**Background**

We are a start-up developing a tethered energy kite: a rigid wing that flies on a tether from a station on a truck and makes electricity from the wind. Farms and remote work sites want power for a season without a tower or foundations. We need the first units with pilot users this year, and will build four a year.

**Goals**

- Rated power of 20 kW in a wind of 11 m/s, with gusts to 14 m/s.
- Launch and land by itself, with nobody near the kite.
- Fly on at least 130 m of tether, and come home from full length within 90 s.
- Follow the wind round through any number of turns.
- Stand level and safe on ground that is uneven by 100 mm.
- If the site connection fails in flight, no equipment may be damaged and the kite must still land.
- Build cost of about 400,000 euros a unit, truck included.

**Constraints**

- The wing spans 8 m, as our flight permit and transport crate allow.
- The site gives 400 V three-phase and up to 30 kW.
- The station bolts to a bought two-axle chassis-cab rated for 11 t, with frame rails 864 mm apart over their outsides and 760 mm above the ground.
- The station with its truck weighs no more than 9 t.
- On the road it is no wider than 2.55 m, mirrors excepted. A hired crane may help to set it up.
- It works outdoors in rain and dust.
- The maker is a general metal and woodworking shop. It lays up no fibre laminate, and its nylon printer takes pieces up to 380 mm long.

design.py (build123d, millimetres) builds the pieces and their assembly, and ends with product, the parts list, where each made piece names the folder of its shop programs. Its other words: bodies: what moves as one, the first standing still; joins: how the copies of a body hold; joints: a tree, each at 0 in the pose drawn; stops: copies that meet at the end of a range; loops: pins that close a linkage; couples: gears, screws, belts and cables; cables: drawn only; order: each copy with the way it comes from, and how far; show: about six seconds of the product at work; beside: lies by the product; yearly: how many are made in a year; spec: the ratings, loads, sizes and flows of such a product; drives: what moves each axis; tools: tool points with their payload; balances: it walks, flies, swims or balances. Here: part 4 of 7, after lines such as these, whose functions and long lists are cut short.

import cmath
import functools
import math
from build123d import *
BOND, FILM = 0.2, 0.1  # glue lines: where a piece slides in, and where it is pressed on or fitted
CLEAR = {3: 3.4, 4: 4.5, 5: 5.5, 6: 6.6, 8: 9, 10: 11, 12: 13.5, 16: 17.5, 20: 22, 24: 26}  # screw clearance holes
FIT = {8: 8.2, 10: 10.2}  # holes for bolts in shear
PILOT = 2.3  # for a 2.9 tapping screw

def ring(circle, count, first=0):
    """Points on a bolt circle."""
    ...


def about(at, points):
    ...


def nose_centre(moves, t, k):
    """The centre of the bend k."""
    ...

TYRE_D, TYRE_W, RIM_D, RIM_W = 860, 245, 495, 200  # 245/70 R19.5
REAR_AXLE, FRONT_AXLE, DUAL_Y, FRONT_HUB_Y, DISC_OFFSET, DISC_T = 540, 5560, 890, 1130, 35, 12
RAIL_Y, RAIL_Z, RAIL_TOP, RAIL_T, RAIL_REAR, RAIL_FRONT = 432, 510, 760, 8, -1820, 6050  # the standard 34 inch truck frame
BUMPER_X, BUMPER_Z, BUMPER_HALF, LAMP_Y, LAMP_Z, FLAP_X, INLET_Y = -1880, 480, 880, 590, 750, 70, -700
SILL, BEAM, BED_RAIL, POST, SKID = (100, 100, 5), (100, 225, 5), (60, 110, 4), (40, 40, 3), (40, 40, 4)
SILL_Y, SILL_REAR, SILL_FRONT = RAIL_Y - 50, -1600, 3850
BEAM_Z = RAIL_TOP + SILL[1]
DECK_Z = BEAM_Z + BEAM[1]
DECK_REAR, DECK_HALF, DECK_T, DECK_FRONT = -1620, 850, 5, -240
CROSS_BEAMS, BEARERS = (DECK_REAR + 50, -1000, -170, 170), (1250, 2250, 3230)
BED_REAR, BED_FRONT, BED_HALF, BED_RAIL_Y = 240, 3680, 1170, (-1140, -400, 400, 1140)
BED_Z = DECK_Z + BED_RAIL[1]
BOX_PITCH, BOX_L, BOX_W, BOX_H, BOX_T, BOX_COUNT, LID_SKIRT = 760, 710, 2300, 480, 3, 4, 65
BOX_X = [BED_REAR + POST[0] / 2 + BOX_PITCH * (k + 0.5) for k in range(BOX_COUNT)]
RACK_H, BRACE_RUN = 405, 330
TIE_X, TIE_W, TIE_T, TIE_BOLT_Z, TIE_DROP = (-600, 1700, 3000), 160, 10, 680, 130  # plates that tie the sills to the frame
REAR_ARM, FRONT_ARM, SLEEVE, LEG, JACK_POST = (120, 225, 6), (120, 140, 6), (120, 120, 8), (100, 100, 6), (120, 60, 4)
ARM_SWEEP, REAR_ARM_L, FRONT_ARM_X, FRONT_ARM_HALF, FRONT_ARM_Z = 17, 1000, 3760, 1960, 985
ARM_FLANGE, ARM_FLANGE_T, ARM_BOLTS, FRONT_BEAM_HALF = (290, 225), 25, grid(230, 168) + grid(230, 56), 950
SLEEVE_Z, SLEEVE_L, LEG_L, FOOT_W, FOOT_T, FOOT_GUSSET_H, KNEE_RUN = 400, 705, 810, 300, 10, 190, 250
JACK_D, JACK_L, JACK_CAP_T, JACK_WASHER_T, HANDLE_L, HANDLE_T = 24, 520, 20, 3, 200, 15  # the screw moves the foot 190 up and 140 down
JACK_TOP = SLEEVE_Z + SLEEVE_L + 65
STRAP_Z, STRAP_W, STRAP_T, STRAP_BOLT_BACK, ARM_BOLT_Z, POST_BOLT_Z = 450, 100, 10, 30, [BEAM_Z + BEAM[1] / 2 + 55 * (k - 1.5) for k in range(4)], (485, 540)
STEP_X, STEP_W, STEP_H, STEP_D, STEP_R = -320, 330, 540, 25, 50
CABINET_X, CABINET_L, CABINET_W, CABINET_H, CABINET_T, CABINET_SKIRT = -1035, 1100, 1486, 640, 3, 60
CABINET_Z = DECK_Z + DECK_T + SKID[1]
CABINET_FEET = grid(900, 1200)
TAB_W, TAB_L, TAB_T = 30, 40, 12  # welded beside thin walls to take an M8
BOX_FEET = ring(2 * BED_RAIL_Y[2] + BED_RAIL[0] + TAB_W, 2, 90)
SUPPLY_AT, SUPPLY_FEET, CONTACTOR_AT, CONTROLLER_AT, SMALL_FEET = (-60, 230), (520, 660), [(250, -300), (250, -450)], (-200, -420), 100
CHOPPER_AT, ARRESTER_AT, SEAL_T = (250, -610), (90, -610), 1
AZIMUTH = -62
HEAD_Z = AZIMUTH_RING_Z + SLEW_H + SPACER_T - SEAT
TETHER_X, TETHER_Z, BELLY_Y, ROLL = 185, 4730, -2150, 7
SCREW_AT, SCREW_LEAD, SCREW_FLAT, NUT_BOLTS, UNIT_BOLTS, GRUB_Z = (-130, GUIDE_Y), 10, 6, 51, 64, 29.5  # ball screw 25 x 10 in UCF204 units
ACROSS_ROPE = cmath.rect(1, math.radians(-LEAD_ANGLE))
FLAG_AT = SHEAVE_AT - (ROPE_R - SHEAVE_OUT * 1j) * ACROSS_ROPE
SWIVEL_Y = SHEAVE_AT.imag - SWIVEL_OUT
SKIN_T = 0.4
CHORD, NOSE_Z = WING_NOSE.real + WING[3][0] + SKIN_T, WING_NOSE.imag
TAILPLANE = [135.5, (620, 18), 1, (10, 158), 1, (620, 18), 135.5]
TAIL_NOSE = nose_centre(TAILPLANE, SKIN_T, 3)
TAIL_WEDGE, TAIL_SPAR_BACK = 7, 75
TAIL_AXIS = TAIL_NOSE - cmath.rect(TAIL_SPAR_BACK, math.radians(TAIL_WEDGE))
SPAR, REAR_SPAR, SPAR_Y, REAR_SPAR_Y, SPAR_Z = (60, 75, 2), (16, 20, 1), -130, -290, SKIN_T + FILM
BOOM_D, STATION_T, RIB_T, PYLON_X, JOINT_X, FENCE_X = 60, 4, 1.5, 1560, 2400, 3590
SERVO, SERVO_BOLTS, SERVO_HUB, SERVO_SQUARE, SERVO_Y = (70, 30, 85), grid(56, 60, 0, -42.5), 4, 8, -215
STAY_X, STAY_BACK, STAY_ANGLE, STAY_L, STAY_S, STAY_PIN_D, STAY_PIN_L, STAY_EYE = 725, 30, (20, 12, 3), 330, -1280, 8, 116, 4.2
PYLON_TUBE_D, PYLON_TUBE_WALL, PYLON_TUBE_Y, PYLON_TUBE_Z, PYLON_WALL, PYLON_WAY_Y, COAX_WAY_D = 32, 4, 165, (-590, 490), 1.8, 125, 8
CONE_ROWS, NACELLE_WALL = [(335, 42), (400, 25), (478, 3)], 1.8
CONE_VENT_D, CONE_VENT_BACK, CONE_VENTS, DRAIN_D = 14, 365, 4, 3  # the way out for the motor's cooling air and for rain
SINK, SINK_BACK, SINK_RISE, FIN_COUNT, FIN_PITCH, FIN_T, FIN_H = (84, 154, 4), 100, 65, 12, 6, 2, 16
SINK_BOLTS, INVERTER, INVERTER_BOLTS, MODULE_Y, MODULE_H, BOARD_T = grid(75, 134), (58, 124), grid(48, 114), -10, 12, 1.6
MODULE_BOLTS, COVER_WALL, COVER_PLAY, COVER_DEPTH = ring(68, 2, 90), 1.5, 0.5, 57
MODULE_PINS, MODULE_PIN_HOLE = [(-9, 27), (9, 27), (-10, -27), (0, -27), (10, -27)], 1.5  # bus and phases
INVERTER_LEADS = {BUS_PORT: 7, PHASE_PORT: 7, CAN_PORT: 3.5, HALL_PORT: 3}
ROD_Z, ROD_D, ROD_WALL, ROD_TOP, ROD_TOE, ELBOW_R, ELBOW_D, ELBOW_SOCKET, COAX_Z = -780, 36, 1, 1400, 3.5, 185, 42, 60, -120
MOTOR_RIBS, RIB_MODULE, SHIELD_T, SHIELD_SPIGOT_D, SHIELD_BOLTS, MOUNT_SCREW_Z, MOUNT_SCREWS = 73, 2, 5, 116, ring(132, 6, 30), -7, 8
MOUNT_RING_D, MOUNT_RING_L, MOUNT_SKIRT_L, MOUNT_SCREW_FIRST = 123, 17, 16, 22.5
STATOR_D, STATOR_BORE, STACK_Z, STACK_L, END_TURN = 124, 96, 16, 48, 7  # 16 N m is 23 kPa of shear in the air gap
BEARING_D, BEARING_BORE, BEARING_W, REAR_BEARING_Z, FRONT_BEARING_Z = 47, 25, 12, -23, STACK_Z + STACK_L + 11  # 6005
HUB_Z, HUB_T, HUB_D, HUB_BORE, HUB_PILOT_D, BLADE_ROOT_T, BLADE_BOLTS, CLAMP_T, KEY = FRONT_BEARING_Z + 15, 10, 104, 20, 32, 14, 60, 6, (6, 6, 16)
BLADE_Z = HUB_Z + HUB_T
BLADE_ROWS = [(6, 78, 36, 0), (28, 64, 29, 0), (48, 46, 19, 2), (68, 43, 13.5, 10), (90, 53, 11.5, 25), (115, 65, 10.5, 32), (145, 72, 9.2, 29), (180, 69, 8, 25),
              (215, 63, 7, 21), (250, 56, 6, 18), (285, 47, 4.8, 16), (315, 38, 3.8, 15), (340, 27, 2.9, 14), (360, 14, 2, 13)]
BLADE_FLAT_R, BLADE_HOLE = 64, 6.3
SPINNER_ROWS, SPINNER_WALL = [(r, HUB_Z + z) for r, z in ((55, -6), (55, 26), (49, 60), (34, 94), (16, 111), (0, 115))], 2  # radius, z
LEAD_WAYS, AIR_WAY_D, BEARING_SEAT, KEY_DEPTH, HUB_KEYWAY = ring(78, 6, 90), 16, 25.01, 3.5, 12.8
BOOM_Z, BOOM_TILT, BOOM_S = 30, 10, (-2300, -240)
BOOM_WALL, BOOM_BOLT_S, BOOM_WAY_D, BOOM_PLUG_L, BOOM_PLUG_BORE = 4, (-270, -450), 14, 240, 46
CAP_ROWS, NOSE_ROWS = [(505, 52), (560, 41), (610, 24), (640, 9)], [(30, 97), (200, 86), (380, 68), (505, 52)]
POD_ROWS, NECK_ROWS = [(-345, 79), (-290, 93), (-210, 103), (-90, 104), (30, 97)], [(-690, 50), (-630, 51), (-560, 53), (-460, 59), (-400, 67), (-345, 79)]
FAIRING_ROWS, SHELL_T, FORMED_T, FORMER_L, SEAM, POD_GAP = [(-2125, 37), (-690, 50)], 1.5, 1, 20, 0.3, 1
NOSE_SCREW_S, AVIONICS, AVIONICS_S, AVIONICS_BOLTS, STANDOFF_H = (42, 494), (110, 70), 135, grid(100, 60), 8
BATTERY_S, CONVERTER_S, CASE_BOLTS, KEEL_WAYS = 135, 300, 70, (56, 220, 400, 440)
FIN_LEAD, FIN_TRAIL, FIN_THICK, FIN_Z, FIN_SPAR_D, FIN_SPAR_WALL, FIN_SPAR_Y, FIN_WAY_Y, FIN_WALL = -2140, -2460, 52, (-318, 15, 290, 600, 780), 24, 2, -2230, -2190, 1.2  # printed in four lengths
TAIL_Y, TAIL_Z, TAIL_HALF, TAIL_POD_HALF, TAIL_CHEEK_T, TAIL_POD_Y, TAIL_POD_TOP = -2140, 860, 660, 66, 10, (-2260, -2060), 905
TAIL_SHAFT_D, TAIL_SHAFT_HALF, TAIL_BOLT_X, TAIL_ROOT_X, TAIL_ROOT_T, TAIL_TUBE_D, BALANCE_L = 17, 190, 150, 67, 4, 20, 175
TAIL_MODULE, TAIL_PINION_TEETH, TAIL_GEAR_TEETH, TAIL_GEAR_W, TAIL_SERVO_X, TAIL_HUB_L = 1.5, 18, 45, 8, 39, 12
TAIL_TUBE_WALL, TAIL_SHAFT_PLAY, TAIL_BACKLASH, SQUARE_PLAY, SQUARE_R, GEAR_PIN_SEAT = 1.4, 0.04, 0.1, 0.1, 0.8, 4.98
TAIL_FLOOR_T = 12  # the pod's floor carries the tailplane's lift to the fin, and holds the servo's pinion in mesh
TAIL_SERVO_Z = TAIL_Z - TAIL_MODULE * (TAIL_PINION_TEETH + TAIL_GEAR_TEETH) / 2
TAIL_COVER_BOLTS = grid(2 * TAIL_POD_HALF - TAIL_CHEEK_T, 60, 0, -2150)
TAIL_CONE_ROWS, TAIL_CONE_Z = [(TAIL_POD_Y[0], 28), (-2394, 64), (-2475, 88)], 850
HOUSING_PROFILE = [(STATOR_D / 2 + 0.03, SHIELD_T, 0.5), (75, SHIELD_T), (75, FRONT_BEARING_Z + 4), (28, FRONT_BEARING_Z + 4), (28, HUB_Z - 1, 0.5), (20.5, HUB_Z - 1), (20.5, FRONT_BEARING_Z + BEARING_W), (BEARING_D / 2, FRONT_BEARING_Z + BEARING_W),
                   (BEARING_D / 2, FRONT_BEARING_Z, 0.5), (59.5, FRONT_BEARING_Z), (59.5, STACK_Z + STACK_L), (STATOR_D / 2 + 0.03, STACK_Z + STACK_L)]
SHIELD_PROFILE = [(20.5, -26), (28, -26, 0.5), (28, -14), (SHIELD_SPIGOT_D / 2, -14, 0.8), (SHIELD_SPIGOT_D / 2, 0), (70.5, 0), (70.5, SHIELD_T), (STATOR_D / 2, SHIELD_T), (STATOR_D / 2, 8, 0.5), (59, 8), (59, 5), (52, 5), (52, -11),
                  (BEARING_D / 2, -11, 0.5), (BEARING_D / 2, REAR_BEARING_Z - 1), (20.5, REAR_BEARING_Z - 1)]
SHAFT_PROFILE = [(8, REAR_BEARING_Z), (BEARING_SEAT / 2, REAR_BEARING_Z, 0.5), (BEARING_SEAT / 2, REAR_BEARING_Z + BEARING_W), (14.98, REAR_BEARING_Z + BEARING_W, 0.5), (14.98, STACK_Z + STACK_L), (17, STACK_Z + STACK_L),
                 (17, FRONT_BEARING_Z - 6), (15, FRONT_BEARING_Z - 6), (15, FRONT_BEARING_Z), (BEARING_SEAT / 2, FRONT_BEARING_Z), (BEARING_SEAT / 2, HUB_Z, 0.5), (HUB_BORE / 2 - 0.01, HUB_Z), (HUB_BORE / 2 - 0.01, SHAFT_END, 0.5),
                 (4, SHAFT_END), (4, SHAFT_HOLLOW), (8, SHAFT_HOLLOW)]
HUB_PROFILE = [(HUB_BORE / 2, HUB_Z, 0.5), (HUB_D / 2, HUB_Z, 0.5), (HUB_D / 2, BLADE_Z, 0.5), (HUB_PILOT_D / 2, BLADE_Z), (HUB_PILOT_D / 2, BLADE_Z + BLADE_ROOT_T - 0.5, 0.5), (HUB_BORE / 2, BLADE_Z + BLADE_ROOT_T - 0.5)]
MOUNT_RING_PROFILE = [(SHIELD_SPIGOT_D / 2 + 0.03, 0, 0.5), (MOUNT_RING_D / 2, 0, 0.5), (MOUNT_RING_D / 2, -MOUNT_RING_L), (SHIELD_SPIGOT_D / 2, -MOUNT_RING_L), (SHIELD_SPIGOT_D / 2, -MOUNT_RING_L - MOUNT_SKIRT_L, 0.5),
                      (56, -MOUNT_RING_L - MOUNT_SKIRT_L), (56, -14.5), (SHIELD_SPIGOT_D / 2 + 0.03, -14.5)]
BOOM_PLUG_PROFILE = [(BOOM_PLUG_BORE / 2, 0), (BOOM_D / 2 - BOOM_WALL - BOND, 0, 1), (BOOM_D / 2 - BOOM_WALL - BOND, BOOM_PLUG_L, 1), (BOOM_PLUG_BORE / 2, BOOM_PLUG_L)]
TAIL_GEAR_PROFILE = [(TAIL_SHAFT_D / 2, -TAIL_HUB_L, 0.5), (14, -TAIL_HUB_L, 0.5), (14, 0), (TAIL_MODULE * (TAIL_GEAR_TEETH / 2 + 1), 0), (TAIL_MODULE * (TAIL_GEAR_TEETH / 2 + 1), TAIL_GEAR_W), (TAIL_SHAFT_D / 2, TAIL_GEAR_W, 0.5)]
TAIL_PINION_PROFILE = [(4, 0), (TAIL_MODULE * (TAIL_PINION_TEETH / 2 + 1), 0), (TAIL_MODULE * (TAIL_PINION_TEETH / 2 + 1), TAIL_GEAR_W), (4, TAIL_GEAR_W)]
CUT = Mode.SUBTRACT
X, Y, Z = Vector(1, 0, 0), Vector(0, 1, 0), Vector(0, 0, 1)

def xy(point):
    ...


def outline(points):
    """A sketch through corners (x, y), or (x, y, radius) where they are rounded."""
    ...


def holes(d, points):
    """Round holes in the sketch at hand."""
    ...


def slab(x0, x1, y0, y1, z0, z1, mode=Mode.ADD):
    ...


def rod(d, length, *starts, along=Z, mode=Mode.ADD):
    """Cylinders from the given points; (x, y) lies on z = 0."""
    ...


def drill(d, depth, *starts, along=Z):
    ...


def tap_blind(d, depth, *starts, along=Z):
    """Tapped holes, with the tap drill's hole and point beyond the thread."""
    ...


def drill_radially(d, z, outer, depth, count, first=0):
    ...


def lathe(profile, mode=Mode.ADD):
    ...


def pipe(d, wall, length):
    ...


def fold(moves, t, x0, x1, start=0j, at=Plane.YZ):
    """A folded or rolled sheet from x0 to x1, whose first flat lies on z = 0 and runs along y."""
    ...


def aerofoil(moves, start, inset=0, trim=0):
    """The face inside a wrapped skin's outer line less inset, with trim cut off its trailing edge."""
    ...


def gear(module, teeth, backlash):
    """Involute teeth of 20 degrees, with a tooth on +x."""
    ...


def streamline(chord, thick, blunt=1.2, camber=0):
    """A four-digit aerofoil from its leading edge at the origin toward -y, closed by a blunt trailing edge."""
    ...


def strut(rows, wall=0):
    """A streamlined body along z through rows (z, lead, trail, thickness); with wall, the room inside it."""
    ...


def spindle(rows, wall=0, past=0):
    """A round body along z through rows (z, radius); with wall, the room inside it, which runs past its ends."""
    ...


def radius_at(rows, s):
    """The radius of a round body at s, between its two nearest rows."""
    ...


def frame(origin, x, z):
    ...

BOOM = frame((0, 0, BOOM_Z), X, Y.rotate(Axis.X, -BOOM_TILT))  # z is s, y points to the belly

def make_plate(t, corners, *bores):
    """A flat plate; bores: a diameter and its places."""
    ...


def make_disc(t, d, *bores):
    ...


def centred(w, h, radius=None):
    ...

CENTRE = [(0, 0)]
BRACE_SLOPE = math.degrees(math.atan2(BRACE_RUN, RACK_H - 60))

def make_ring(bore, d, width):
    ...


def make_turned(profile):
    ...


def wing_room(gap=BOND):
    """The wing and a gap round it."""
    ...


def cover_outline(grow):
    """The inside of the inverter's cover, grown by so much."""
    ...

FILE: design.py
def make_mount_ring():
    """Bonded in the nacelle's mouth, so that the motor's screws clamp metal."""
    with BuildPart() as part:
        lathe(MOUNT_RING_PROFILE)
        drill_radially(CLEAR[4], MOUNT_SCREW_Z, MOUNT_RING_D / 2 + 1, 6, MOUNT_SCREWS, MOUNT_SCREW_FIRST)
    return part.part


def make_nacelle_cone():
    rows = [(-s, r) for s, r in CONE_ROWS]
    with BuildPart() as part:
        add(spindle(rows))
        rod(64 - 2 * BOND, 8, (0, 0, rows[0][0]))
        add(spindle([(rows[0][0] - 2, rows[0][1] - 0.5), rows[1], (rows[2][0] + 12, 6)], SHELL_T), mode=CUT)
        drill(60, 12, (0, 0, rows[0][0] + 8), along=-Z)
        drill_radially(CONE_VENT_D, -CONE_VENT_BACK, rows[0][1], 20, CONE_VENTS, 45)
        drill(DRAIN_D, 20, (0, 0, rows[-1][0]))
    return part.part


def make_rod_elbow():
    """x runs away from the wing from the tube's end, y forward."""
    start = PYLON_TUBE_Z[0] - ROD_Z - ELBOW_R
    with BuildPart() as part:
        with BuildLine() as line:
            FilletPolyline((-ELBOW_SOCKET, 0), (start + ELBOW_R, 0), (start + ELBOW_R, ELBOW_R + ELBOW_SOCKET), radius=ELBOW_R)
        with BuildSketch(Plane.YZ.offset(-ELBOW_SOCKET)):
            Circle(ELBOW_D / 2)
            Circle(15, mode=CUT)
        sweep(path=line.line)
        drill(PYLON_TUBE_D + 2 * BOND, ELBOW_SOCKET, along=-X)
        drill(ROD_D + 2 * BOND, ELBOW_SOCKET, (start + ELBOW_R, ELBOW_R + 5, 0), along=Y)
    return part.part


ROD_FOOT = PYLON_TUBE_Y + ELBOW_R + 5


def make_probe_rod():
    with BuildPart() as part:
        pipe(ROD_D, ROD_WALL, ROD_TOP - ROD_FOOT)
    return part.part


def make_rod_aerial():
    return make_turned([(0, -25), (ROD_D / 2 - ROD_WALL - BOND, -25), (ROD_D / 2 - ROD_WALL - BOND, 0), (ROD_D / 2, 0), (ROD_D / 2, 20), (4, 55), (3, 170), (0, 170)])


def make_heat_sink():
    w, length, t = SINK
    with BuildPart() as part:
        slab(-w / 2, w / 2, -length / 2, length / 2, 0, t)
        with BuildSketch(Plane.XY.offset(t)):
            with GridLocations(FIN_PITCH, 0, FIN_COUNT, 1):
                Rectangle(FIN_T, length)
        extrude(amount=FIN_H)
        drill(CLEAR[3], t, *SINK_BOLTS)
        drill(3, t, *INVERTER_BOLTS, *about((0, -MODULE_Y), MODULE_BOLTS))
    return part.part


def make_power_module():
    with BuildPart() as part:
        extrude(outline(centred(34, 60, 2)), MODULE_H - 2)
        rod(MODULE_PIN_HOLE - 0.2, MODULE_H + BOARD_T + 1, *MODULE_PINS)
        extrude(outline(centred(12, 76, 3)), 2)
        drill(CLEAR[3], 2, *MODULE_BOLTS)
    return part.part


def make_inverter_board():
    return make_plate(BOARD_T, centred(*INVERTER, 2), (3.2, INVERTER_BOLTS), (MODULE_PIN_HOLE, about((0, MODULE_Y), MODULE_PINS)))


def make_inverter_cover():
    """Sealed to the heat sink and round the leads, it keeps the nacelle's air and rain off the board, which is cast in silicone gel under it."""
    with BuildPart() as part:
        extrude(cover_outline(COVER_WALL), COVER_DEPTH + COVER_WALL)
        extrude(cover_outline(0), COVER_DEPTH, mode=CUT)
        for (x, y), d in INVERTER_LEADS.items():
            drill(d + 2 * BOND, COVER_WALL, (x, y, COVER_DEPTH))
    return part.part


def make_avionics_board():
    return make_plate(BOARD_T, centred(*AVIONICS, 2), (3.2, AVIONICS_BOLTS))


def make_standoff(height):
    with BuildPart() as part:
        with BuildSketch():
            RegularPolygon(2.75, 6, major_radius=False)
        extrude(amount=height)
        rod(3, 4, along=-Z)
        drill(3, 6, (0, 0, height), along=-Z)
    return part.part


# ---- Motors and rotors

def make_motor_housing():
    with BuildPart() as part:
        lathe(HOUSING_PROFILE)
        extrude(gear(RIB_MODULE, MOTOR_RIBS, 0), HUB_Z, mode=Mode.INTERSECT)  # cooling ribs
        tap_blind(4, 9, *[(x, y, SHIELD_T) for x, y in SHIELD_BOLTS])
        drill(AIR_WAY_D, 5, *[(x, y, FRONT_BEARING_Z) for x, y in ring(84, 6)])  # cooling air
    return part.part


def make_end_shield():
    with BuildPart() as part:
        lathe(SHIELD_PROFILE)
        drill(CLEAR[4], SHIELD_T, *SHIELD_BOLTS)
        drill(AIR_WAY_D, 3, *[(x, y, -14) for x, y in LEAD_WAYS])
        drill_radially(4, MOUNT_SCREW_Z, SHIELD_SPIGOT_D / 2 + 1, 9, MOUNT_SCREWS, MOUNT_SCREW_FIRST)
    return part.part


KEY_Z = HUB_Z + 11


def key_seat(depth):
    """The room of the hub's key, to DIN 6885."""
    with BuildSketch(Plane.YZ.offset(HUB_BORE / 2 - KEY_DEPTH)) as sketch:
        with Locations((0, KEY_Z)):
            SlotOverall(KEY[2], KEY[0], rotation=90)
    return Solid.extrude(sketch.sketch.face(), depth * X)


def make_motor_shaft():
    with BuildPart() as part:
        lathe(SHAFT_PROFILE)
        add(key_seat(6), mode=CUT)
    return part.part


def make_key():
    with BuildPart() as part:
        add(key_seat(KEY[1]))
    return part.part


def make_stator():
    with BuildPart() as part:
        with BuildSketch(Plane.XY.offset(STACK_Z)):
            Circle(STATOR_D / 2)
            Circle(STATOR_BORE / 2, mode=CUT)
        extrude(amount=STACK_L)
    return part.part


def make_end_winding():
    return make_turned([(STATOR_BORE / 2 + 1.5, 0), (58, 0), (58, END_TURN, 2.5), (STATOR_BORE / 2 + 1.5, END_TURN, 2.5)])


def make_magnet_rotor():
    with BuildPart() as part:
        rod(STATOR_BORE - 1.6, STACK_L, (0, 0, STACK_Z))
        drill(30, STACK_L, (0, 0, STACK_Z))
        drill(20, STACK_L, *[(x, y, STACK_Z) for x, y in ring(58, 8)])
    return part.part


def make_rotor_hub():
    with BuildPart() as part:
        lathe(HUB_PROFILE)
        slab(0, HUB_KEYWAY, -KEY[0] / 2, KEY[0] / 2, HUB_Z, BLADE_Z + BLADE_ROOT_T, CUT)
        drill(6, HUB_T, *[(x, y, HUB_Z) for x, y in ring(BLADE_BOLTS, 6, 30)])
        for x, y in ring(2, 3, 60):
            tap_blind(4, 10, (x * HUB_D / 2, y * HUB_D / 2, HUB_Z + HUB_T / 2), along=Vector(-x, -y, 0))
    return part.part


def make_clamp_plate():
    return make_disc(CLAMP_T, 80, (CLEAR[8], CENTRE), (CLEAR[6], ring(BLADE_BOLTS, 6, 30)))


def blade_root():
    """A third of the hub, round its pilot."""
    with BuildSketch() as sketch:
        add(outline([(0.4, 0), (60.4, -103), (400, -103), (400, 103), (60.4, 103)]))
        holes(HUB_PILOT_D + 0.3, CENTRE)
    return sketch.sketch


def make_blade(hand):
    """Along x, with the grain; it turns toward +y, or toward -y when mirrored."""
    middle, share = BLADE_Z + BLADE_ROOT_T / 2, lambda r: min(max(r / BLADE_FLAT_R - 0.75, 0), 1)  # from the plain root to the cambered blade
    sections = [Pos(r, 0, middle) * Rot(pitch, 0, 0) * Pos(0, (0.5 - 0.1 * share(r)) * chord, 0) * Rot(0, -90, 0) * streamline(chord, thick, 1, 0.04 * chord * share(r)) for r, chord, thick, pitch in BLADE_ROWS]
    with BuildPart() as part:
        add(Solid.make_loft([s.outer_wire() for s in sections]))
        extrude(Pos(0, 0, middle) * blade_root(), 50, both=True, mode=Mode.INTERSECT)
        for side in (-1, 1):
            face = middle + side * BLADE_ROOT_T / 2
            extrude(Plane.XZ * outline([(0, face), (BLADE_FLAT_R, face, 30), (BLADE_FLAT_R + 40, face + side * 25), (0, face + side * 25)]), 60, both=True, mode=CUT)
        drill(BLADE_HOLE, BLADE_ROOT_T, *[(x, y, BLADE_Z) for x, y in ring(BLADE_BOLTS, 6, -30)[:2]])
    return part.part if hand > 0 else mirror(part.part, Plane.XZ)


def make_spinner():
    def dome(wall):
        points = [(max(r - wall, 0), z - wall * (z > HUB_Z + 80)) for r, z in SPINNER_ROWS[1:]]
        side = Edge.make_spline(points, [(0, 1, 0), (-1, 0, 0)])
        foot = [points[-1], (0, SPINNER_ROWS[0][1]), (points[0][0], SPINNER_ROWS[0][1]), points[0]]
        return Plane.XZ * Face(Wire([side, *[Edge.make_line(a, b) for a, b in zip(foot, foot[1:])]]))

    with BuildPart() as part:
        revolve(dome(0), Axis.Z)
        revolve(dome(SPINNER_WALL), Axis.Z, mode=CUT)
        lathe([(HUB_D / 2 + BOND, HUB_Z), (54, HUB_Z), (54, BLADE_Z), (HUB_D / 2 + BOND, BLADE_Z)])
        with PolarLocations(50, 3):
            with Locations((0, 0, HUB_Z - 10)):
                Box(30, 48, 38, align=(Align.CENTER, Align.CENTER, Align.MIN), mode=CUT)
        drill_radially(CLEAR[4], HUB_Z + HUB_T / 2, 58, 8, 3, 60)
    return part.part


# ---- Fuselage; pieces along the boom are built with z as s

def make_boom():
    """Its wall is sized for the tailplane's full lift in a loop, with the fin's side load and a slack stay."""
    spar_s = FIN_SPAR_Y / math.cos(math.radians(BOOM_TILT))
    up = -Y.rotate(Axis.X, BOOM_TILT)
    with BuildPart() as part:
        rod(BOOM_D, BOOM_S[1] - BOOM_S[0], (0, 0, BOOM_S[0]))
        drill(BOOM_D - 2 * BOOM_WALL, BOOM_S[1] - BOOM_S[0], (0, 0, BOOM_S[0]))
        drill(FIT[8], BOOM_D, *[(-BOOM_D / 2, 0, s) for s in (*BOOM_BOLT_S, STAY_S)], along=X)
        drill(FIN_SPAR_D + 2 * BOND, 80, Vector(0, 0, spar_s) - up * 40, along=up)
        drill(BOOM_WAY_D, 10, (0, -BOOM_D / 2 - 1, FIN_WAY_Y / math.cos(math.radians(BOOM_TILT))), along=Y)
    return part.part


BOOM_PLUG_S = BOOM_S[1] - BOOM_PLUG_L

def make_boom_plug():
    with BuildPart() as part:
        lathe(BOOM_PLUG_PROFILE)
        drill(FIT[8], BOOM_D, *[(-BOOM_D / 2, 0, s - BOOM_PLUG_S) for s in BOOM_BOLT_S], along=X)
    return part.part


def make_pod(top):
    """The fairing over the wing's middle, above or below it."""
    with BuildPart() as part:
        add(spindle(POD_ROWS))
        add(spindle(POD_ROWS, SHELL_T, 1), mode=CUT)
        slab(-120, 120, -120, 120, POD_ROWS[0][0] + POD_GAP, POD_ROWS[-1][0] - POD_GAP + SEAM, Mode.INTERSECT)
        add(BOOM.inverse() * wing_room(POD_GAP), mode=CUT)
        add(BOOM.inverse() * Solid.make_box(400, 100, POD_GAP, Plane((-200, -5, NOSE_Z))), mode=CUT)
        if not top:
            add([BOOM.inverse() * Solid.make_box(STATION_T + 2 * POD_GAP, 150, 40, Plane((side * (BOOM_D + STATION_T) / 2 - STATION_T / 2 - POD_GAP, -400, -30))) for side in (-1, 1)], mode=CUT)
    pieces = [s for s in part.solids() if (s.center().Y < 0) == top]
    return max(pieces, key=lambda s: s.volume)


def make_neck():
    s0, r0 = NECK_ROWS[0]
    with BuildPart() as part:
        add(spindle(NECK_ROWS))
        add(spindle([(s0 + 3, r0), *NECK_ROWS[1:-1], (NECK_ROWS[-1][0] + 1, NECK_ROWS[-1][1] + 0.2)], SHELL_T), mode=CUT)
        s1, lap = NECK_ROWS[-1][0], NECK_ROWS[-1][1] - SHELL_T - POD_GAP
        lathe([(lap - 3, s1 - 10), (lap - 0.1, s1 - 10), (lap + 0.8, s1 - 4), (lap, s1), (lap, s1 + 12, 0.5), (lap - SHELL_T, s1 + 12), (lap - 3, s1)])
        rod(2 * (r0 - FORMED_T - 0.35), FORMER_L, (0, 0, s0), along=-Z)
        lathe([(BOOM_D / 2 + 2, s0), (r0 - 4, s0), (r0 - 4, s0 - FORMER_L), (BOOM_D / 2 + 2, s0 - FORMER_L)], CUT)
        drill(BOOM_D + 2 * BOND, 40, (0, 0, s0 - 30))
        add(BOOM.inverse() * wing_room(), mode=CUT)
        add([BOOM.inverse() * Solid.make_box(STATION_T + 1, 30, 60, Plane((side * (BOOM_D + STATION_T) / 2 - STATION_T / 2 - 0.5, -352, 0))) for side in (-1, 1)], mode=CUT)
    return part.part


def half_shell(rows, screws, d):
    """A formed half of a round body: it lies along x and opens toward -z."""
    with BuildPart() as part:
        add(spindle(rows), rotation=(0, 90, 0))
        add(spindle(rows, FORMED_T, 1), rotation=(0, 90, 0), mode=CUT)
        slab(rows[0][0] + SEAM, rows[-1][0] - SEAM, -120, 120, SEAM, 120, Mode.INTERSECT)
        drill(d, 120, *[(s, 0, 0) for s in screws])
    return part.part


def make_nose_half():
    return half_shell(NOSE_ROWS, NOSE_SCREW_S, CLEAR[3])


def make_boom_half():
    return half_shell(FAIRING_ROWS, [STAY_S], FIT[8])


def make_boom_former():
    radii = [(STAY_S + ds, radius_at(FAIRING_ROWS, STAY_S + ds) - FORMED_T - 0.15) for ds in (-FORMER_L / 2, FORMER_L / 2)]
    with BuildPart() as part:
        add(spindle(radii))
        drill(BOOM_D + 2 * BOND, FORMER_L, (0, 0, radii[0][0]))
        drill(FIT[8], 120, (-60, 0, STAY_S), along=X)
    return part.part


def make_stay_pin():
    with BuildPart() as part:
        rod(STAY_PIN_D, STAY_PIN_L, (0, 0, -STAY_PIN_L / 2))
        drill(STAY_EYE, STAY_PIN_D, *[(-STAY_PIN_D / 2, 0, side * (STAY_PIN_L / 2 - 6)) for side in (-1, 1)], along=X)
    return part.part


def nose_seat(s0, s1):
    """A plug that the nose halves lie on."""
    add(spindle(NOSE_ROWS, FORMED_T + 0.15) & Solid.make_box(300, 300, s1 - s0, Plane((-150, -150, s0))))


def keel_slots(half_height, s0, s1):
    for side in (-1, 1):
        slab(side * (BOOM_D / 2 - FILM), side * (BOOM_D / 2 + STATION_T + BOND), -half_height - BOND, half_height + BOND, s0, s1, CUT)


def make_nose_bulkhead():
    s0 = NOSE_ROWS[0][0] + 4
    with BuildPart() as part:
        nose_seat(s0, s0 + 16)
        add(spindle(POD_ROWS, SHELL_T + BOND) & Solid.make_box(300, 300, FORMER_L, Plane((-150, -150, s0 - FORMER_L))))  # the lap under the pod
        rod(2 * (POD_ROWS[-1][1] - SHELL_T - BOND), 4, (0, 0, s0), along=-Z)
        drill(184, FORMER_L, (0, 0, s0), along=-Z)
        drill(172, 13, (0, 0, s0 + 3))
        keel_slots(38, s0, s0 + 3)
        drill(44, 3, (0, 0, s0), *[(x, y, s0) for x, y in ring(122, 4)])
        drill_radially(PILOT, NOSE_SCREW_S[0], 100, 16, 2)
    return part.part


def make_nose_cap():
    s0 = CAP_ROWS[0][0]
    with BuildPart() as part:
        nose_seat(s0 - 20, s0)
        add(spindle(CAP_ROWS))
        add(spindle([(s0 + 3, CAP_ROWS[0][1] - 0.5), *CAP_ROWS[1:-1], (622, 18)], SHELL_T), mode=CUT)
        drill(50, 30, (0, 0, s0 - 20))
        keel_slots(18, s0 - 20, 500)
        drill(8 + 2 * BOND, 30, (0, 0, 615))
        drill_radially(PILOT, NOSE_SCREW_S[1], 60, 20, 2)
    return part.part


def make_pitot_probe():
    return make_turned([(0, -25), (4, -25), (4, 0), (9, 0), (9, 12), (4, 26), (4, 120), (2, 130), (0, 130)])


def make_avionics_case(length, height):
    with BuildPart() as part:
        extrude(Plane.YZ * outline(centred(height, length, 4)), BOOM_D / 2, both=True)
        for side in (-1, 1):
            drill(4, 10, *[(side * BOOM_D / 2, 0, ds) for ds in (-CASE_BOLTS / 2, CASE_BOLTS / 2)], along=-side * X)
    return part.part


# ---- Tail

FIN_SECTION = (FIN_LEAD, FIN_TRAIL, FIN_THICK)


def fin_length(z0, z1):
    """A hollow length of fin with a bulkhead at each end."""
    add(strut([(z0, *FIN_SECTION), (z1, *FIN_SECTION)]))
    add(strut([(z0 + 2, *FIN_SECTION), (z1 - 2, *FIN_SECTION)], FIN_WALL), mode=CUT)


def fin_ways(z0, z1):
    drill(FIN_SPAR_D + 2 * BOND, z1 - z0, (0, FIN_SPAR_Y, z0))
    drill(24, z1 - z0, (0, FIN_WAY_Y, z0), (0, -2290, z0))


def make_fin(k):
    with BuildPart() as part:
        fin_length(*FIN_Z[k:k + 2])
        fin_ways(*FIN_Z[k:k + 2])
    return part.part


def make_fin_foot():
    z0, z1 = FIN_Z[0] + 40, FIN_Z[1]
    skid = frame((0, 0, FIN_Z[0] + 34), X, Y)
    rows = [(-2490, 5), (-2440, 22), (-2330, 36), (-2220, 36), (-2150, 26), (-2122, 5)]
    with BuildPart() as part:
        add(strut([(z0, *FIN_SECTION), (z1, *FIN_SECTION)]))
        add(skid * spindle(rows))
        add(strut([(z0 + 2, *FIN_SECTION), (z1 - 2, *FIN_SECTION)], FIN_WALL), mode=CUT)
        add(skid * spindle(rows[1:-1], 3), mode=CUT)
        fin_ways(z1 - 3, z1)
    return part.part


def make_fin_root():
    s0, r0 = FAIRING_ROWS[0]
    z0, z1 = FIN_Z[2:4]
    with BuildPart() as part:
        add(strut([(z0, *FIN_SECTION), (z1, *FIN_SECTION)]))
        add(strut([(z0 + 2, *FIN_SECTION), (z1 - 2, *FIN_SECTION)], FIN_WALL), mode=CUT)
        add(BOOM * spindle([(s0 - 0.5, r0), (-2200, 34), (-2295, 32), (-2350, 20), (-2400, 6)]))
        add(BOOM * spindle([(s0, BOOM_D / 2 + BOND), (BOOM_S[0], BOOM_D / 2 + BOND)]), mode=CUT)
        add(BOOM * spindle([(BOOM_S[0] + 1, 27), (-2375, 8)]), mode=CUT)
        drill(FIN_SPAR_D + 2 * BOND, z1 - z0, (0, FIN_SPAR_Y, z0))
        drill(24, 180, (0, FIN_WAY_Y, z1), along=-Z)
        drill(24, 3, (0, -2290, z0), (0, -2290, z1 - 3))
    return part.part


FIN_SPAR_Z = (FIN_Z[1] - 60, TAIL_Z - 10)


def make_fin_spar():
    with BuildPart() as part:
        pipe(FIN_SPAR_D, FIN_SPAR_WALL, FIN_SPAR_Z[1] - FIN_SPAR_Z[0])
    return part.part


def tail_pod_side(grow=0):
    (y0, y1), z0, z1 = TAIL_POD_Y, FIN_Z[-1], TAIL_POD_TOP
    return Plane.YZ * outline([(y0 - grow, z0 - grow, 20 + grow), (y1 + grow, z0 - grow, 30 + grow), (y1 + grow, z1 + grow, 40 + grow), (y0 - grow, z1 + grow, 20 + grow)])


def make_tail_pod():
    inner, floor = TAIL_POD_HALF - TAIL_CHEEK_T, FIN_Z[-1]
    screws = [(TAIL_SERVO_X + z, TAIL_Y + y, floor) for y, z in SERVO_BOLTS]
    with BuildPart() as part:
        extrude(tail_pod_side(), TAIL_POD_HALF, both=True)
        with BuildPart(mode=CUT):
            extrude(tail_pod_side(-2.5), inner, both=True)
            split(bisect_by=Plane.XY.offset(floor + TAIL_FLOOR_T))
        slab(-inner, inner, -2190, -2100, TAIL_Z, TAIL_POD_TOP, CUT)
        rod(14, TAIL_SERVO_Z - SERVO[1] / 2 - floor, *screws)
        rod(FIN_SPAR_D + 8, FIN_SPAR_Z[1] + 3 - floor, (0, FIN_SPAR_Y, floor))
        drill(FIN_SPAR_D + 2 * BOND, FIN_SPAR_Z[1] - floor, (0, FIN_SPAR_Y, floor))
        drill(CLEAR[4], 30, *screws)
        drill(8, TAIL_SERVO_Z - SERVO[1] / 2 - floor - 6, *screws)
        drill(16, TAIL_FLOOR_T, (0, FIN_WAY_Y, floor))
        drill(22, 2 * TAIL_POD_HALF, (-TAIL_POD_HALF, TAIL_Y, TAIL_Z), along=X)
        for side in (-1, 1):
            drill(26.1, 5, (side * TAIL_POD_HALF, TAIL_Y, TAIL_Z), along=-side * X)  # for a 6803 bearing
        drill(PILOT, 10, *[(x, y, TAIL_POD_TOP) for x, y in TAIL_COVER_BOLTS], along=-Z)
    return part.part


def make_tail_cover():
    with BuildPart() as part:
        extrude(tail_pod_side(2), TAIL_POD_HALF, both=True)
        extrude(tail_pod_side(), TAIL_POD_HALF, both=True, mode=CUT)
        slab(-TAIL_POD_HALF, TAIL_POD_HALF, -2195, -2000, TAIL_Z + 10, TAIL_POD_TOP + 5, Mode.INTERSECT)
        drill(CLEAR[3], 3, *[(x, y, TAIL_POD_TOP) for x, y in TAIL_COVER_BOLTS])
    return part.part


def make_tail_cone():
    axis, (y1, r1) = frame((0, 0, TAIL_CONE_Z), X, Y), TAIL_CONE_ROWS[-1]
    with BuildPart() as part:
        add(axis * spindle(TAIL_CONE_ROWS))
        add(axis * spindle([(y1, r1), (y1 - 10, 60), (y1 - 16, 1)]))
        add(axis * spindle([(TAIL_CONE_ROWS[0][0] - 2, TAIL_CONE_ROWS[0][1] + 0.5), TAIL_CONE_ROWS[1], (y1 + 1, r1 - 0.3)], SHELL_T), mode=CUT)
        add(axis * spindle([(y1 + 2, r1 - 5), (y1 - 8, 58), (y1 - 14, 1)]), mode=CUT)
        slab(-12, 12, -2462, -2360, FIN_Z[-1] - 90, FIN_Z[-1] + BOND, CUT)
        drill(20, 4, (0, TAIL_POD_Y[0], TAIL_CONE_Z), along=-Y)
    return part.part


TAIL_UP = cmath.rect(1, math.radians(90 + TAIL_WEDGE))
TAIL_SKIN_X = TAIL_ROOT_X + TAIL_ROOT_T


def tail_ports():
    """Where the access holes over the tailplane's bolts lie in its skin, and the skin's normal there."""
    ports = []
    for k in (1, 5):
        centre = nose_centre(TAILPLANE, SKIN_T, k)
        out = (TAIL_AXIS - centre) / abs(TAIL_AXIS - centre)
        ports.append((Vector(TAIL_BOLT_X - TAIL_SKIN_X, *xy(centre + out * (TAILPLANE[k][0] + SKIN_T))), Vector(0, *xy(out))))
    return ports


def make_tail_skin():
    with BuildPart() as part:
        fold(TAILPLANE, SKIN_T, 0, TAIL_HALF - TAIL_SKIN_X)
        for at, out in tail_ports():
            drill(16, 3, at + out, along=-out)
    return part.part


def make_tail_rib():
    with BuildPart() as part:
        with BuildSketch():
            add(aerofoil(TAILPLANE, 0j, SKIN_T + BOND, 25))
            holes(TAIL_TUBE_D + 2 * BOND, [xy(TAIL_AXIS)])
        extrude(amount=RIB_T)
    return part.part


def make_tail_root():
    """The root rib, with the flat balance arm that reaches ahead of the pivot."""
    ahead = TAIL_UP * -1j
    with BuildPart() as part:
        with BuildSketch():
            add(aerofoil(TAILPLANE, 0j, 0, 60))
            with Locations(xy(TAIL_NOSE + ahead * BALANCE_L / 2)):
                SlotOverall(BALANCE_L + 20, 12, rotation=TAIL_WEDGE)
            holes(TAIL_TUBE_D + 2 * BOND, [xy(TAIL_AXIS)])
            holes(26, [xy(TAIL_AXIS - ahead * 38 * k) for k in (1, 2, 3)])
        extrude(amount=TAIL_ROOT_T)
    return part.part


def make_tail_tube():
    with BuildPart() as part:
        pipe(TAIL_TUBE_D, TAIL_TUBE_WALL, TAIL_HALF - TAIL_POD_HALF)
        drill(CLEAR[5], 5, (0, TAIL_TUBE_D / 2, TAIL_BOLT_X - TAIL_POD_HALF), along=-Y)
    return part.part


TAIL_PIN_X = TAIL_SERVO_X + SERVO_HUB - TAIL_HUB_L / 2


def make_tail_shaft():
    with BuildPart() as part:
        rod(TAIL_SHAFT_D - TAIL_SHAFT_PLAY, 2 * TAIL_SHAFT_HALF, (0, 0, -TAIL_SHAFT_HALF))
        drill(5, TAIL_SHAFT_D, *[(0, TAIL_SHAFT_D / 2, x) for x in (-TAIL_BOLT_X, TAIL_BOLT_X)], along=-Y)
        drill(5, TAIL_SHAFT_D, (TAIL_SHAFT_D / 2, 0, TAIL_PIN_X), along=-X)  # the gear's pin lies along the chord, on the neutral axis of the lift's bending
    return part.part


def make_tail_gear():
    with BuildPart() as part:
        lathe(TAIL_GEAR_PROFILE)
        extrude(gear(TAIL_MODULE, TAIL_GEAR_TEETH, TAIL_BACKLASH), 20, both=True, mode=Mode.INTERSECT)
        drill(GEAR_PIN_SEAT, 30, (15, 0, -TAIL_HUB_L / 2), along=-X)
    return part.part


def make_tail_pinion():
    with BuildPart() as part:
        lathe(TAIL_PINION_PROFILE)
        extrude(gear(TAIL_MODULE, TAIL_PINION_TEETH, TAIL_BACKLASH), TAIL_GEAR_W, mode=Mode.INTERSECT)
        extrude(outline(centred(SERVO_SQUARE + SQUARE_PLAY, SERVO_SQUARE + SQUARE_PLAY, SQUARE_R)), TAIL_GEAR_W, mode=CUT)
    return part.part


def make_hole_plug():
    return make_turned([(0, 0), (7.1, 0), (7.1, -4), (7.7, -4), (8.3, -0.55), (7.9, -0.55), (7.9, 0), (18, 0), (17, 1), (0, 1.5)])


# ---- Standard fasteners and bearings

CAP_HEAD = {3: 5.5, 4: 7, 5: 8.5, 6: 10, 8: 13, 10: 16, 12: 18}
SPANNER = {4: 7, 5: 8, 6: 10, 8: 13, 10: 16, 16: 24, 20: 30, 24: 36}
NUT_H, NYLOC_H = {5: 4.7, 24: 21.5}, {4: 5, 6: 7, 8: 9.5, 10: 11.2, 16: 19.7, 20: 24}
BUTTON_HEAD = {4: (7.6, 2.2), 5: (9.5, 2.75), 8: (14, 4.4)}


def hexagon(across, z0, z1, mode=Mode.ADD):
    with BuildSketch(Plane.XY.offset(z0)) as sketch:
        RegularPolygon(across / 2, 6, major_radius=False)
    extrude(sketch.sketch, z1 - z0, mode=mode)


def make_cap_screw(d, length):
    with BuildPart() as part:
        lathe([(0, -length), (d / 2, -length, 0.5), (d / 2, 0), (CAP_HEAD[d] / 2, 0), (CAP_HEAD[d] / 2, d, d / 10), (0, d)])
        hexagon(0.8 * d, 0.45 * d, d, CUT)
    return part.part


def make_button_screw(d, length):
    head, high = BUTTON_HEAD[d]
    with BuildPart() as part:
        lathe([(0, -length), (d / 2, -length, 0.5), (d / 2, 0), (head / 2, 0), (head / 2, 0.15 * high), (head * 0.4, 0.6 * high), (head * 0.22, high), (0, high)])
        hexagon(0.62 * d, 0.4 * high, high, CUT)
    return part.part


def make_countersunk_screw(d, length, head):
    with BuildPart() as part:
        lathe([(0, -length), (d / 2, -length, 0.1 * d), (d / 2, (d - head) / 2), (head / 2, 0), (0, 0)])
        hexagon(0.625 * d, -0.3 * d, 0, CUT)
    return part.part


def make_hex_bolt(d, length):
    with BuildPart() as part:
        lathe([(0, -length), (d / 2, -length, 0.6), (d / 2, 0), (0, 0)])
        hexagon(SPANNER[d], 0, 0.625 * d)
    return part.part


def make_lock_nut(d):
    with BuildPart() as part:
        hexagon(SPANNER[d], 0, 0.75 * NYLOC_H[d])
        rod(SPANNER[d] - 1, NYLOC_H[d])
        drill(d, NYLOC_H[d])
    return part.part


def make_jam_nut(d):
    with BuildPart() as part:
        hexagon(SPANNER[d], 0, NUT_H[d])
        drill(d, NUT_H[d])
    return part.part


def make_set_screw(d, length):
    with BuildPart() as part:
        lathe([(0, -length), (d / 2, -length, d / 6), (d / 2, 0), (0, 0)])
        hexagon(d / 2, -0.4 * length, 0, CUT)
    return part.part


def make_tapping_screw():
    return make_turned([(0, -9.5), (0.3, -9.5), (1.45, -7.2), (1.45, 0), (2.75, 0), (2.75, 1.4), (1.6, 2.3), (0, 2.3)])


def make_bearing_ring(bore, d, width, inner):
    race = bore + (d - bore) * 0.32
    return make_ring(bore, race, width) if inner else make_ring(race + 0.4, d, width)


def make_dowel(d, length):
    return make_turned([(0, 0), (d / 2, 0, 0.08 * d), (d / 2, length, 0.08 * d), (0, length)])


# ---- Where each copy sits, what holds it, and in which order it goes on

PLACES, BODIES, JOINS, JOINTS, STOPS, COUPLES, LOOPS, DRIVES = {}, {"truck": []}, [], [], [], [], [], []
WORLD = Location()
HEAD = Rot(0, 0, AZIMUTH)
KITE = HEAD * Pos(TETHER_X, BELLY_Y, TETHER_Z) * Rot(0, ROLL, 0) * Rot(90, 0, 0) * Pos(0, -SPAR_Y, 0)
SWIVEL = KITE * Pos(0, SPAR_Y, BELLY_Y - SWIVEL_Y)
LEVEL_MOTOR = HEAD * Pos(*SCREW_AT, HEAD_Z) * Rot(0, 0, 45)
FLAG = frame((*xy(FLAG_AT), 0), Vector(xy(ACROSS_ROPE)), Vector(xy(-1j * ACROSS_ROPE)))  # on the carriage, with z along the tether
SIDES = {1: "right", -1: "left"}


def point(at, p=(0, 0, 0)):
    return [round(v, 4) for v in (at * Pos(Vector(p))).position]


def way(at, v):
    return [round(a - b, 7) for a, b in zip((at * Pos(Vector(v))).position, at.position)]


def facing(origin, z):
    return Plane(Vector(origin), z_dir=z).location


def across(x, t, side=1):
    """The place of a plate that stands across the span from x to x + t, on that side."""
    return frame((x if side > 0 else -x - t, 0, 0), Y, X)


def meshed(angle, teeth, pinion_teeth, gear_turn=0):
    """The turn of a pinion that meshes at that angle about its gear."""
    return angle + 180 + 180 / pinion_teeth + (angle - gear_turn) * teeth / pinion_teeth


def join(how, one, *others):
    JOINS.extend([one, other, how] for other in others)


class Bench:
    """A sub-assembly: its copies, in the order in which they go on."""

    def __init__(self, name, body, at=WORLD):
        self.name, self.body, self.at, self.steps = name, body, at, []

    def lay(self, piece, place=WORLD, body=None):
        PLACES.setdefault(piece, []).append(self.at * place)
        copy = f"{piece}-{len(PLACES[piece])}"
        BODIES.setdefault(body or self.body, []).append(copy)
        return copy

    def step(self, copies, side=Z, travel=300, path=None):
        first = not any("put" in s for s in self.steps)
        route = {"path": [way(self.at, move) for move in path]} if path else {"from": way(self.at, side), "travel": travel}
        self.steps.append({"put": copies, **({} if first else route)})
        return copies

    def put(self, piece, place=WORLD, side=Z, travel=300, body=None, path=None, **held):
        copy, = self.step([self.lay(piece, place, body)], side, travel, path)
        for how, others in held.items():
            join(how, copy, *([others] if isinstance(others, str) else others))
        return copy

    def unit(self, parts, place=WORLD, side=Z, travel=300):
        """The parts (piece, body) of a bought unit, in one step."""
        return self.step([self.lay(piece, place, body) for piece, body in parts], side, travel)

    def screws(self, piece, points, side=Z, at=WORLD, body=None, travel=None, then=None):
        travel = travel or 5 + (float(piece.rpartition("x")[2]) if "x" in piece.rpartition(" ")[2] else 25)
        self.step([self.lay(piece, at * facing(p, side), body) for p in points], Vector(way(at, side)), travel, then and [way(at, move) for move in (side * travel, then)])

    def bolts(self, screw, points, grip, at=WORLD, travel=None, body=None):
        """Screws whose heads lie at the points, with lock nuts grip below them."""
        thread = screw.split()[-1].partition("x")[0]
        self.screws(screw, points, Z, at, body, travel)
        self.screws(f"Lock nut {thread}", [(x, y, z - grip) for x, y, z in points], -Z, at, body, 2 * float(thread[1:]) + 5)

    def earth(self, at, screw="Cap screw M6x8"):
        """A lug under a screw of its own, on a face that is left bare."""
        self.put("Earth lug", at, Vector(way(at, Z)), 20)
        self.screws(screw, [(0, 0, 1)], Z, at)

    def grommet(self, piece, point, side):
        self.put(piece, facing(point, side), side, 20)

    def take(self, other, side=Z, travel=300, path=None):
        self.steps.append({"group": other.name, "steps": other.steps})
        self.step(["@" + other.name], side, travel, path)


def lifted(points, z):
    return [(x, y, z) for x, y in points]


def hinge(name, on, moves, at, axis, origin=(0, 0, 0), kind="hinge", **more):
    JOINTS.append({"name": name, "type": kind, "on": on, "moves": moves, "at": point(at, origin), "axis": way(at, axis), **more})


plant = Bench("plant", "truck")


def park_truck():
    parts = [plant.lay(piece) for piece in ("Truck frame", "Truck cab", "Truck glazing", "Truck bonnet")]
    plant.step(parts)
    for side in SIDES:
        for x, y, out in ((REAR_AXLE, DUAL_Y - DISC_OFFSET, -1), (REAR_AXLE, DUAL_Y + DISC_OFFSET, 1), (FRONT_AXLE, FRONT_HUB_Y - DISC_OFFSET, -1)):
            plant.unit([("Truck rim", None), ("Truck tyre", None)], frame((x, side * y, TYRE_D / 2), X, side * out * Y), side * Y, 700)
        parts += [plant.lay("Truck lamp", facing((RAIL_REAR - 10, side * LAMP_Y, LAMP_Z), -X)), plant.lay("Truck mud flap", Pos(FLAP_X, side * DUAL_Y, RAIL_TOP))]
    plant.put("Supply inlet", frame((BUMPER_X + 50, INLET_Y, BUMPER_Z), Y, -Z), -Z, 100)
    plant.screws("Cap screw M6x16", [(BUMPER_X + 50, INLET_Y + dy, BUMPER_Z - 4) for dy in (-SMALL_FEET, SMALL_FEET)], -Z)


def arm_pads(side):
    """Where the rear and the front outrigger are bolted on."""
    return [frame((x, side * y, z), X, side * Y) for x, y, z in ((CROSS_BEAMS[1], DECK_HALF, BEAM_Z + BEAM[1] / 2), (FRONT_ARM_X, FRONT_BEAM_HALF, FRONT_ARM_Z + FRONT_ARM[1] / 2))]


def weld_deck():
    deck, mid, edges = Bench("deck", "truck"), BEAM_Z + BEAM[1] / 2, []
    beams = [deck.put("Cross beam", frame((x, BEAM[0] - DECK_HALF, mid), X, Y)) for x in CROSS_BEAMS]
    sills = [deck.put("Sill", frame((SILL_REAR, side * SILL_Y, RAIL_TOP + SILL[1] / 2), Y, X), -Z, weld=beams) for side in SIDES]
    bearers = [deck.put("Bearer", frame((x, -BED_HALF, mid), X, Y), weld=sills) for x in BEARERS]
    risers = [deck.put("Riser", Pos(FRONT_ARM_X, side * SILL_Y, BEAM_Z), weld=sill) for side, sill in zip(SIDES, sills)]
    front = deck.put("Front beam", frame((FRONT_ARM_X, -FRONT_BEAM_HALF, FRONT_ARM_Z + FRONT_ARM[1] / 2), X, Y), weld=risers)
    for side, sill in zip(SIDES, sills):
        edges.append(deck.put("Side beam", frame((DECK_REAR, side * (DECK_HALF - BEAM[0] / 2), mid), Y, X), side * Y, weld=beams))
        for pad, seat in zip(arm_pads(side), (edges[-1], front)):
            deck.put("Arm pad", pad, side * Y, weld=seat)
        for x in TIE_X:
            deck.put("Tie plate", frame((x, RAIL_Y + TIE_T if side > 0 else -RAIL_Y, 0), X, -Y), side * Y, 100, weld=sill)
    step = deck.put("Step", frame((STEP_X, BEAM[0] / 2 - DECK_HALF, BEAM_Z), X, -Y), -Z, 100, weld=edges[1])
    deck.put("Step rung", facing((STEP_X + STEP_D / 2, BEAM[0] / 2 - DECK_HALF, BEAM_Z - STEP_H / 2), X), -Y, weld=step)
    rails = [deck.put("Bed rail", frame((BED_REAR, y, DECK_Z + BED_RAIL[1] / 2), Y, X), weld=bearers) for y in BED_RAIL_Y]
    posts = [[deck.put("Rack post", Pos(BED_REAR + POST[0] / 2 + k * BOX_PITCH, BED_RAIL_Y[n], BED_Z), weld=rails[n]) for k in range(BOX_COUNT + 1)] for n in (0, -1)]
    for n, row in zip((0, -1), posts):
        foot = (BED_REAR + POST[0] + BOX_COUNT * BOX_PITCH + BRACE_RUN, BED_RAIL_Y[n], BED_Z)
        deck.put("Rack brace", frame(foot, X.rotate(Axis.Y, -BRACE_SLOPE), Z.rotate(Axis.Y, -BRACE_SLOPE)), weld=[rails[n], row[-1]], travel=500)
    deck.put("Headboard", frame((BED_REAR - CABINET_T, 0, BED_Z), Y, X), -X, weld=[row[0] for row in posts])
    deck.put("Front deck", Pos(0, 0, BED_Z), weld=rails[1:3])
    deck.put("Mast seat", Pos(0, 0, DECK_Z), weld=beams[2:])
    plate = deck.put("Deck plate", Pos(0, 0, DECK_Z), weld=edges + beams[:1])
    for feet in (CABINET_FEET[:2], CABINET_FEET[2:]):
        skid = deck.put("Skid", frame((CABINET_X + feet[0][0] + math.copysign(SKID[0] + TAB_L, feet[0][0]) / 2, 30 - CABINET_W / 2, CABINET_Z - SKID[1] / 2), -X, Y), weld=plate)
        for x, y in feet:
            deck.put("Tab", Pos(CABINET_X + x, y, CABINET_Z - TAB_T), weld=skid)
    for x in BOX_X:
        for (_, y), rail in zip(BOX_FEET, rails[2:0:-1]):
            deck.put("Tab", Pos(x, y, BED_Z - TAB_T), weld=rail)
    plant.take(deck, Z, 2400)
    for side in SIDES:
        ties = [x + dx for x in TIE_X for dx in (-TIE_W / 4, TIE_W / 4)]
        plant.screws("Hex bolt M16x45", [(x, side * (RAIL_Y + TIE_T), TIE_BOLT_Z) for x in ties], side * Y)
        plant.screws("Lock nut M16", [(x, side * (RAIL_Y - RAIL_T), TIE_BOLT_Z) for x in ties], -side * Y, travel=120, then=-Z * 600)
        for pad, end in zip(arm_pads(side), ("rear", "front")):
            fit_outrigger(f"{SIDES[-side]} {end} outrigger", pad, side, end == "rear")


def build_jack(name, at):
    """The screw turns in the leg's cap, and bears on the sleeve's cap through a washer; its thread locks itself."""
    leg, under = Bench(f"{name} leg", "truck", at), SLEEVE_Z + SLEEVE_L - JACK_WASHER_T
    foot = leg.put("Foot")
    tube = leg.put("Leg", Pos(0, 0, FOOT_T), weld=foot)
    for turn in range(0, 360, 90):
        leg.put("Foot gusset", Rot(0, 0, turn) * frame((LEG[0] / 2, FOOT_T / 2, FOOT_T), X, -Y), X.rotate(Axis.Z, turn), weld=[foot, tube])
    leg.put("Leg cap", Pos(0, 0, FOOT_T + LEG_L), weld=tube)
    leg.put("Jack screw", Pos(0, 0, JACK_TOP), Z, JACK_L)
    for k in (2, 1):
        leg.put("Jam nut M24", Pos(0, 0, under - k * NUT_H[JACK_D]), Z, 150)
    leg.put("Jack washer", Pos(0, 0, under), Z, 100)
    return leg

def fit_outrigger(name, pad, side, rear):
    rig, top = Bench(name, "truck"), SLEEVE_Z + SLEEVE_L
    flange, root, turn = rig.put("Arm flange", pad * Pos(0, 0, ARM_FLANGE_T)), Vector(point(pad, (0, 0, 2 * ARM_FLANGE_T))), side * ARM_SWEEP * rear
    out = (side * Y).rotate(Axis.Z, turn)
    arm = rig.put("Rear arm" if rear else "Front arm", frame(root, -X.rotate(Axis.Z, turn), out), side * Y, weld=flange)
    end = Vector(root.X, root.Y) + out * (REAR_ARM_L if rear else FRONT_ARM_HALF - abs(root.Y))
    jack = Bench(f"{name} sleeve", "truck", frame(end + out * SLEEVE[0] / 2, out.cross(Z), Z))
    prop = sleeve = jack.put("Leg sleeve", Pos(0, 0, SLEEVE_Z))
    jack.put("Sleeve cap", Pos(0, 0, top), weld=sleeve)
    if rear:
        for face in SIDES:
            jack.put("Jack strap", Pos(0, -SLEEVE[0] / 2, 0) * across(SLEEVE[0] / 2, STRAP_T, face), face * X, weld=sleeve)
        prop = rig.put("Jack post", jack.at * Pos(0, -(SLEEVE[0] + JACK_POST[1]) / 2, STRAP_Z), -Z, weld=arm)
        rig.take(jack, out)
        rig.bolts("Hex bolt M16x170", [(-STRAP_BOLT_BACK, z, SLEEVE[0] / 2 + STRAP_T) for z in (*ARM_BOLT_Z, *POST_BOLT_Z)], SLEEVE[0] + 2 * STRAP_T, jack.at * frame((0, -SLEEVE[0] / 2, 0), Y, X))
    else:
        rig.take(jack, out)
        join("weld", sleeve, arm)
    knee = end - out * JACK_POST[1] * rear + Z * ((BEAM_Z if rear else FRONT_ARM_Z) - KNEE_RUN)
    rig.put("Knee brace", frame(knee, -out - Z, Z - out), out.cross(Z), weld=[prop, arm])
    rig.take(build_jack(name, jack.at), -Z, 800)
    for piece, z in (("Jack washer", 0), ("Jack handle", JACK_WASHER_T), ("Jam nut M24", JACK_WASHER_T + HANDLE_T)):
        rig.put(piece, jack.at * Pos(0, 0, top + JACK_CAP_T + z) * Rot(0, 0, -90), Z, 60)
    plant.take(rig, path=[side * Y * 60, X * 100 * (-1 if rear else 1), side * Y * 600])
    plant.screws("Hex bolt M20x45", lifted(ARM_BOLTS, 2 * ARM_FLANGE_T), Z, pad)


def screw_lid(at, t, tabs):
    plant.step([plant.lay("Sealing washer", at * Pos(*p, t)) for p in tabs], Z, 20)
    plant.screws("Button screw M8x16", lifted(tabs, t + SEAL_T), Z, at)


def put_lid(piece, at, t, tabs):
    plant.put(piece, at * frame((0, 0, t), Y, -Z), Z, 100)
    screw_lid(at, t, tabs)
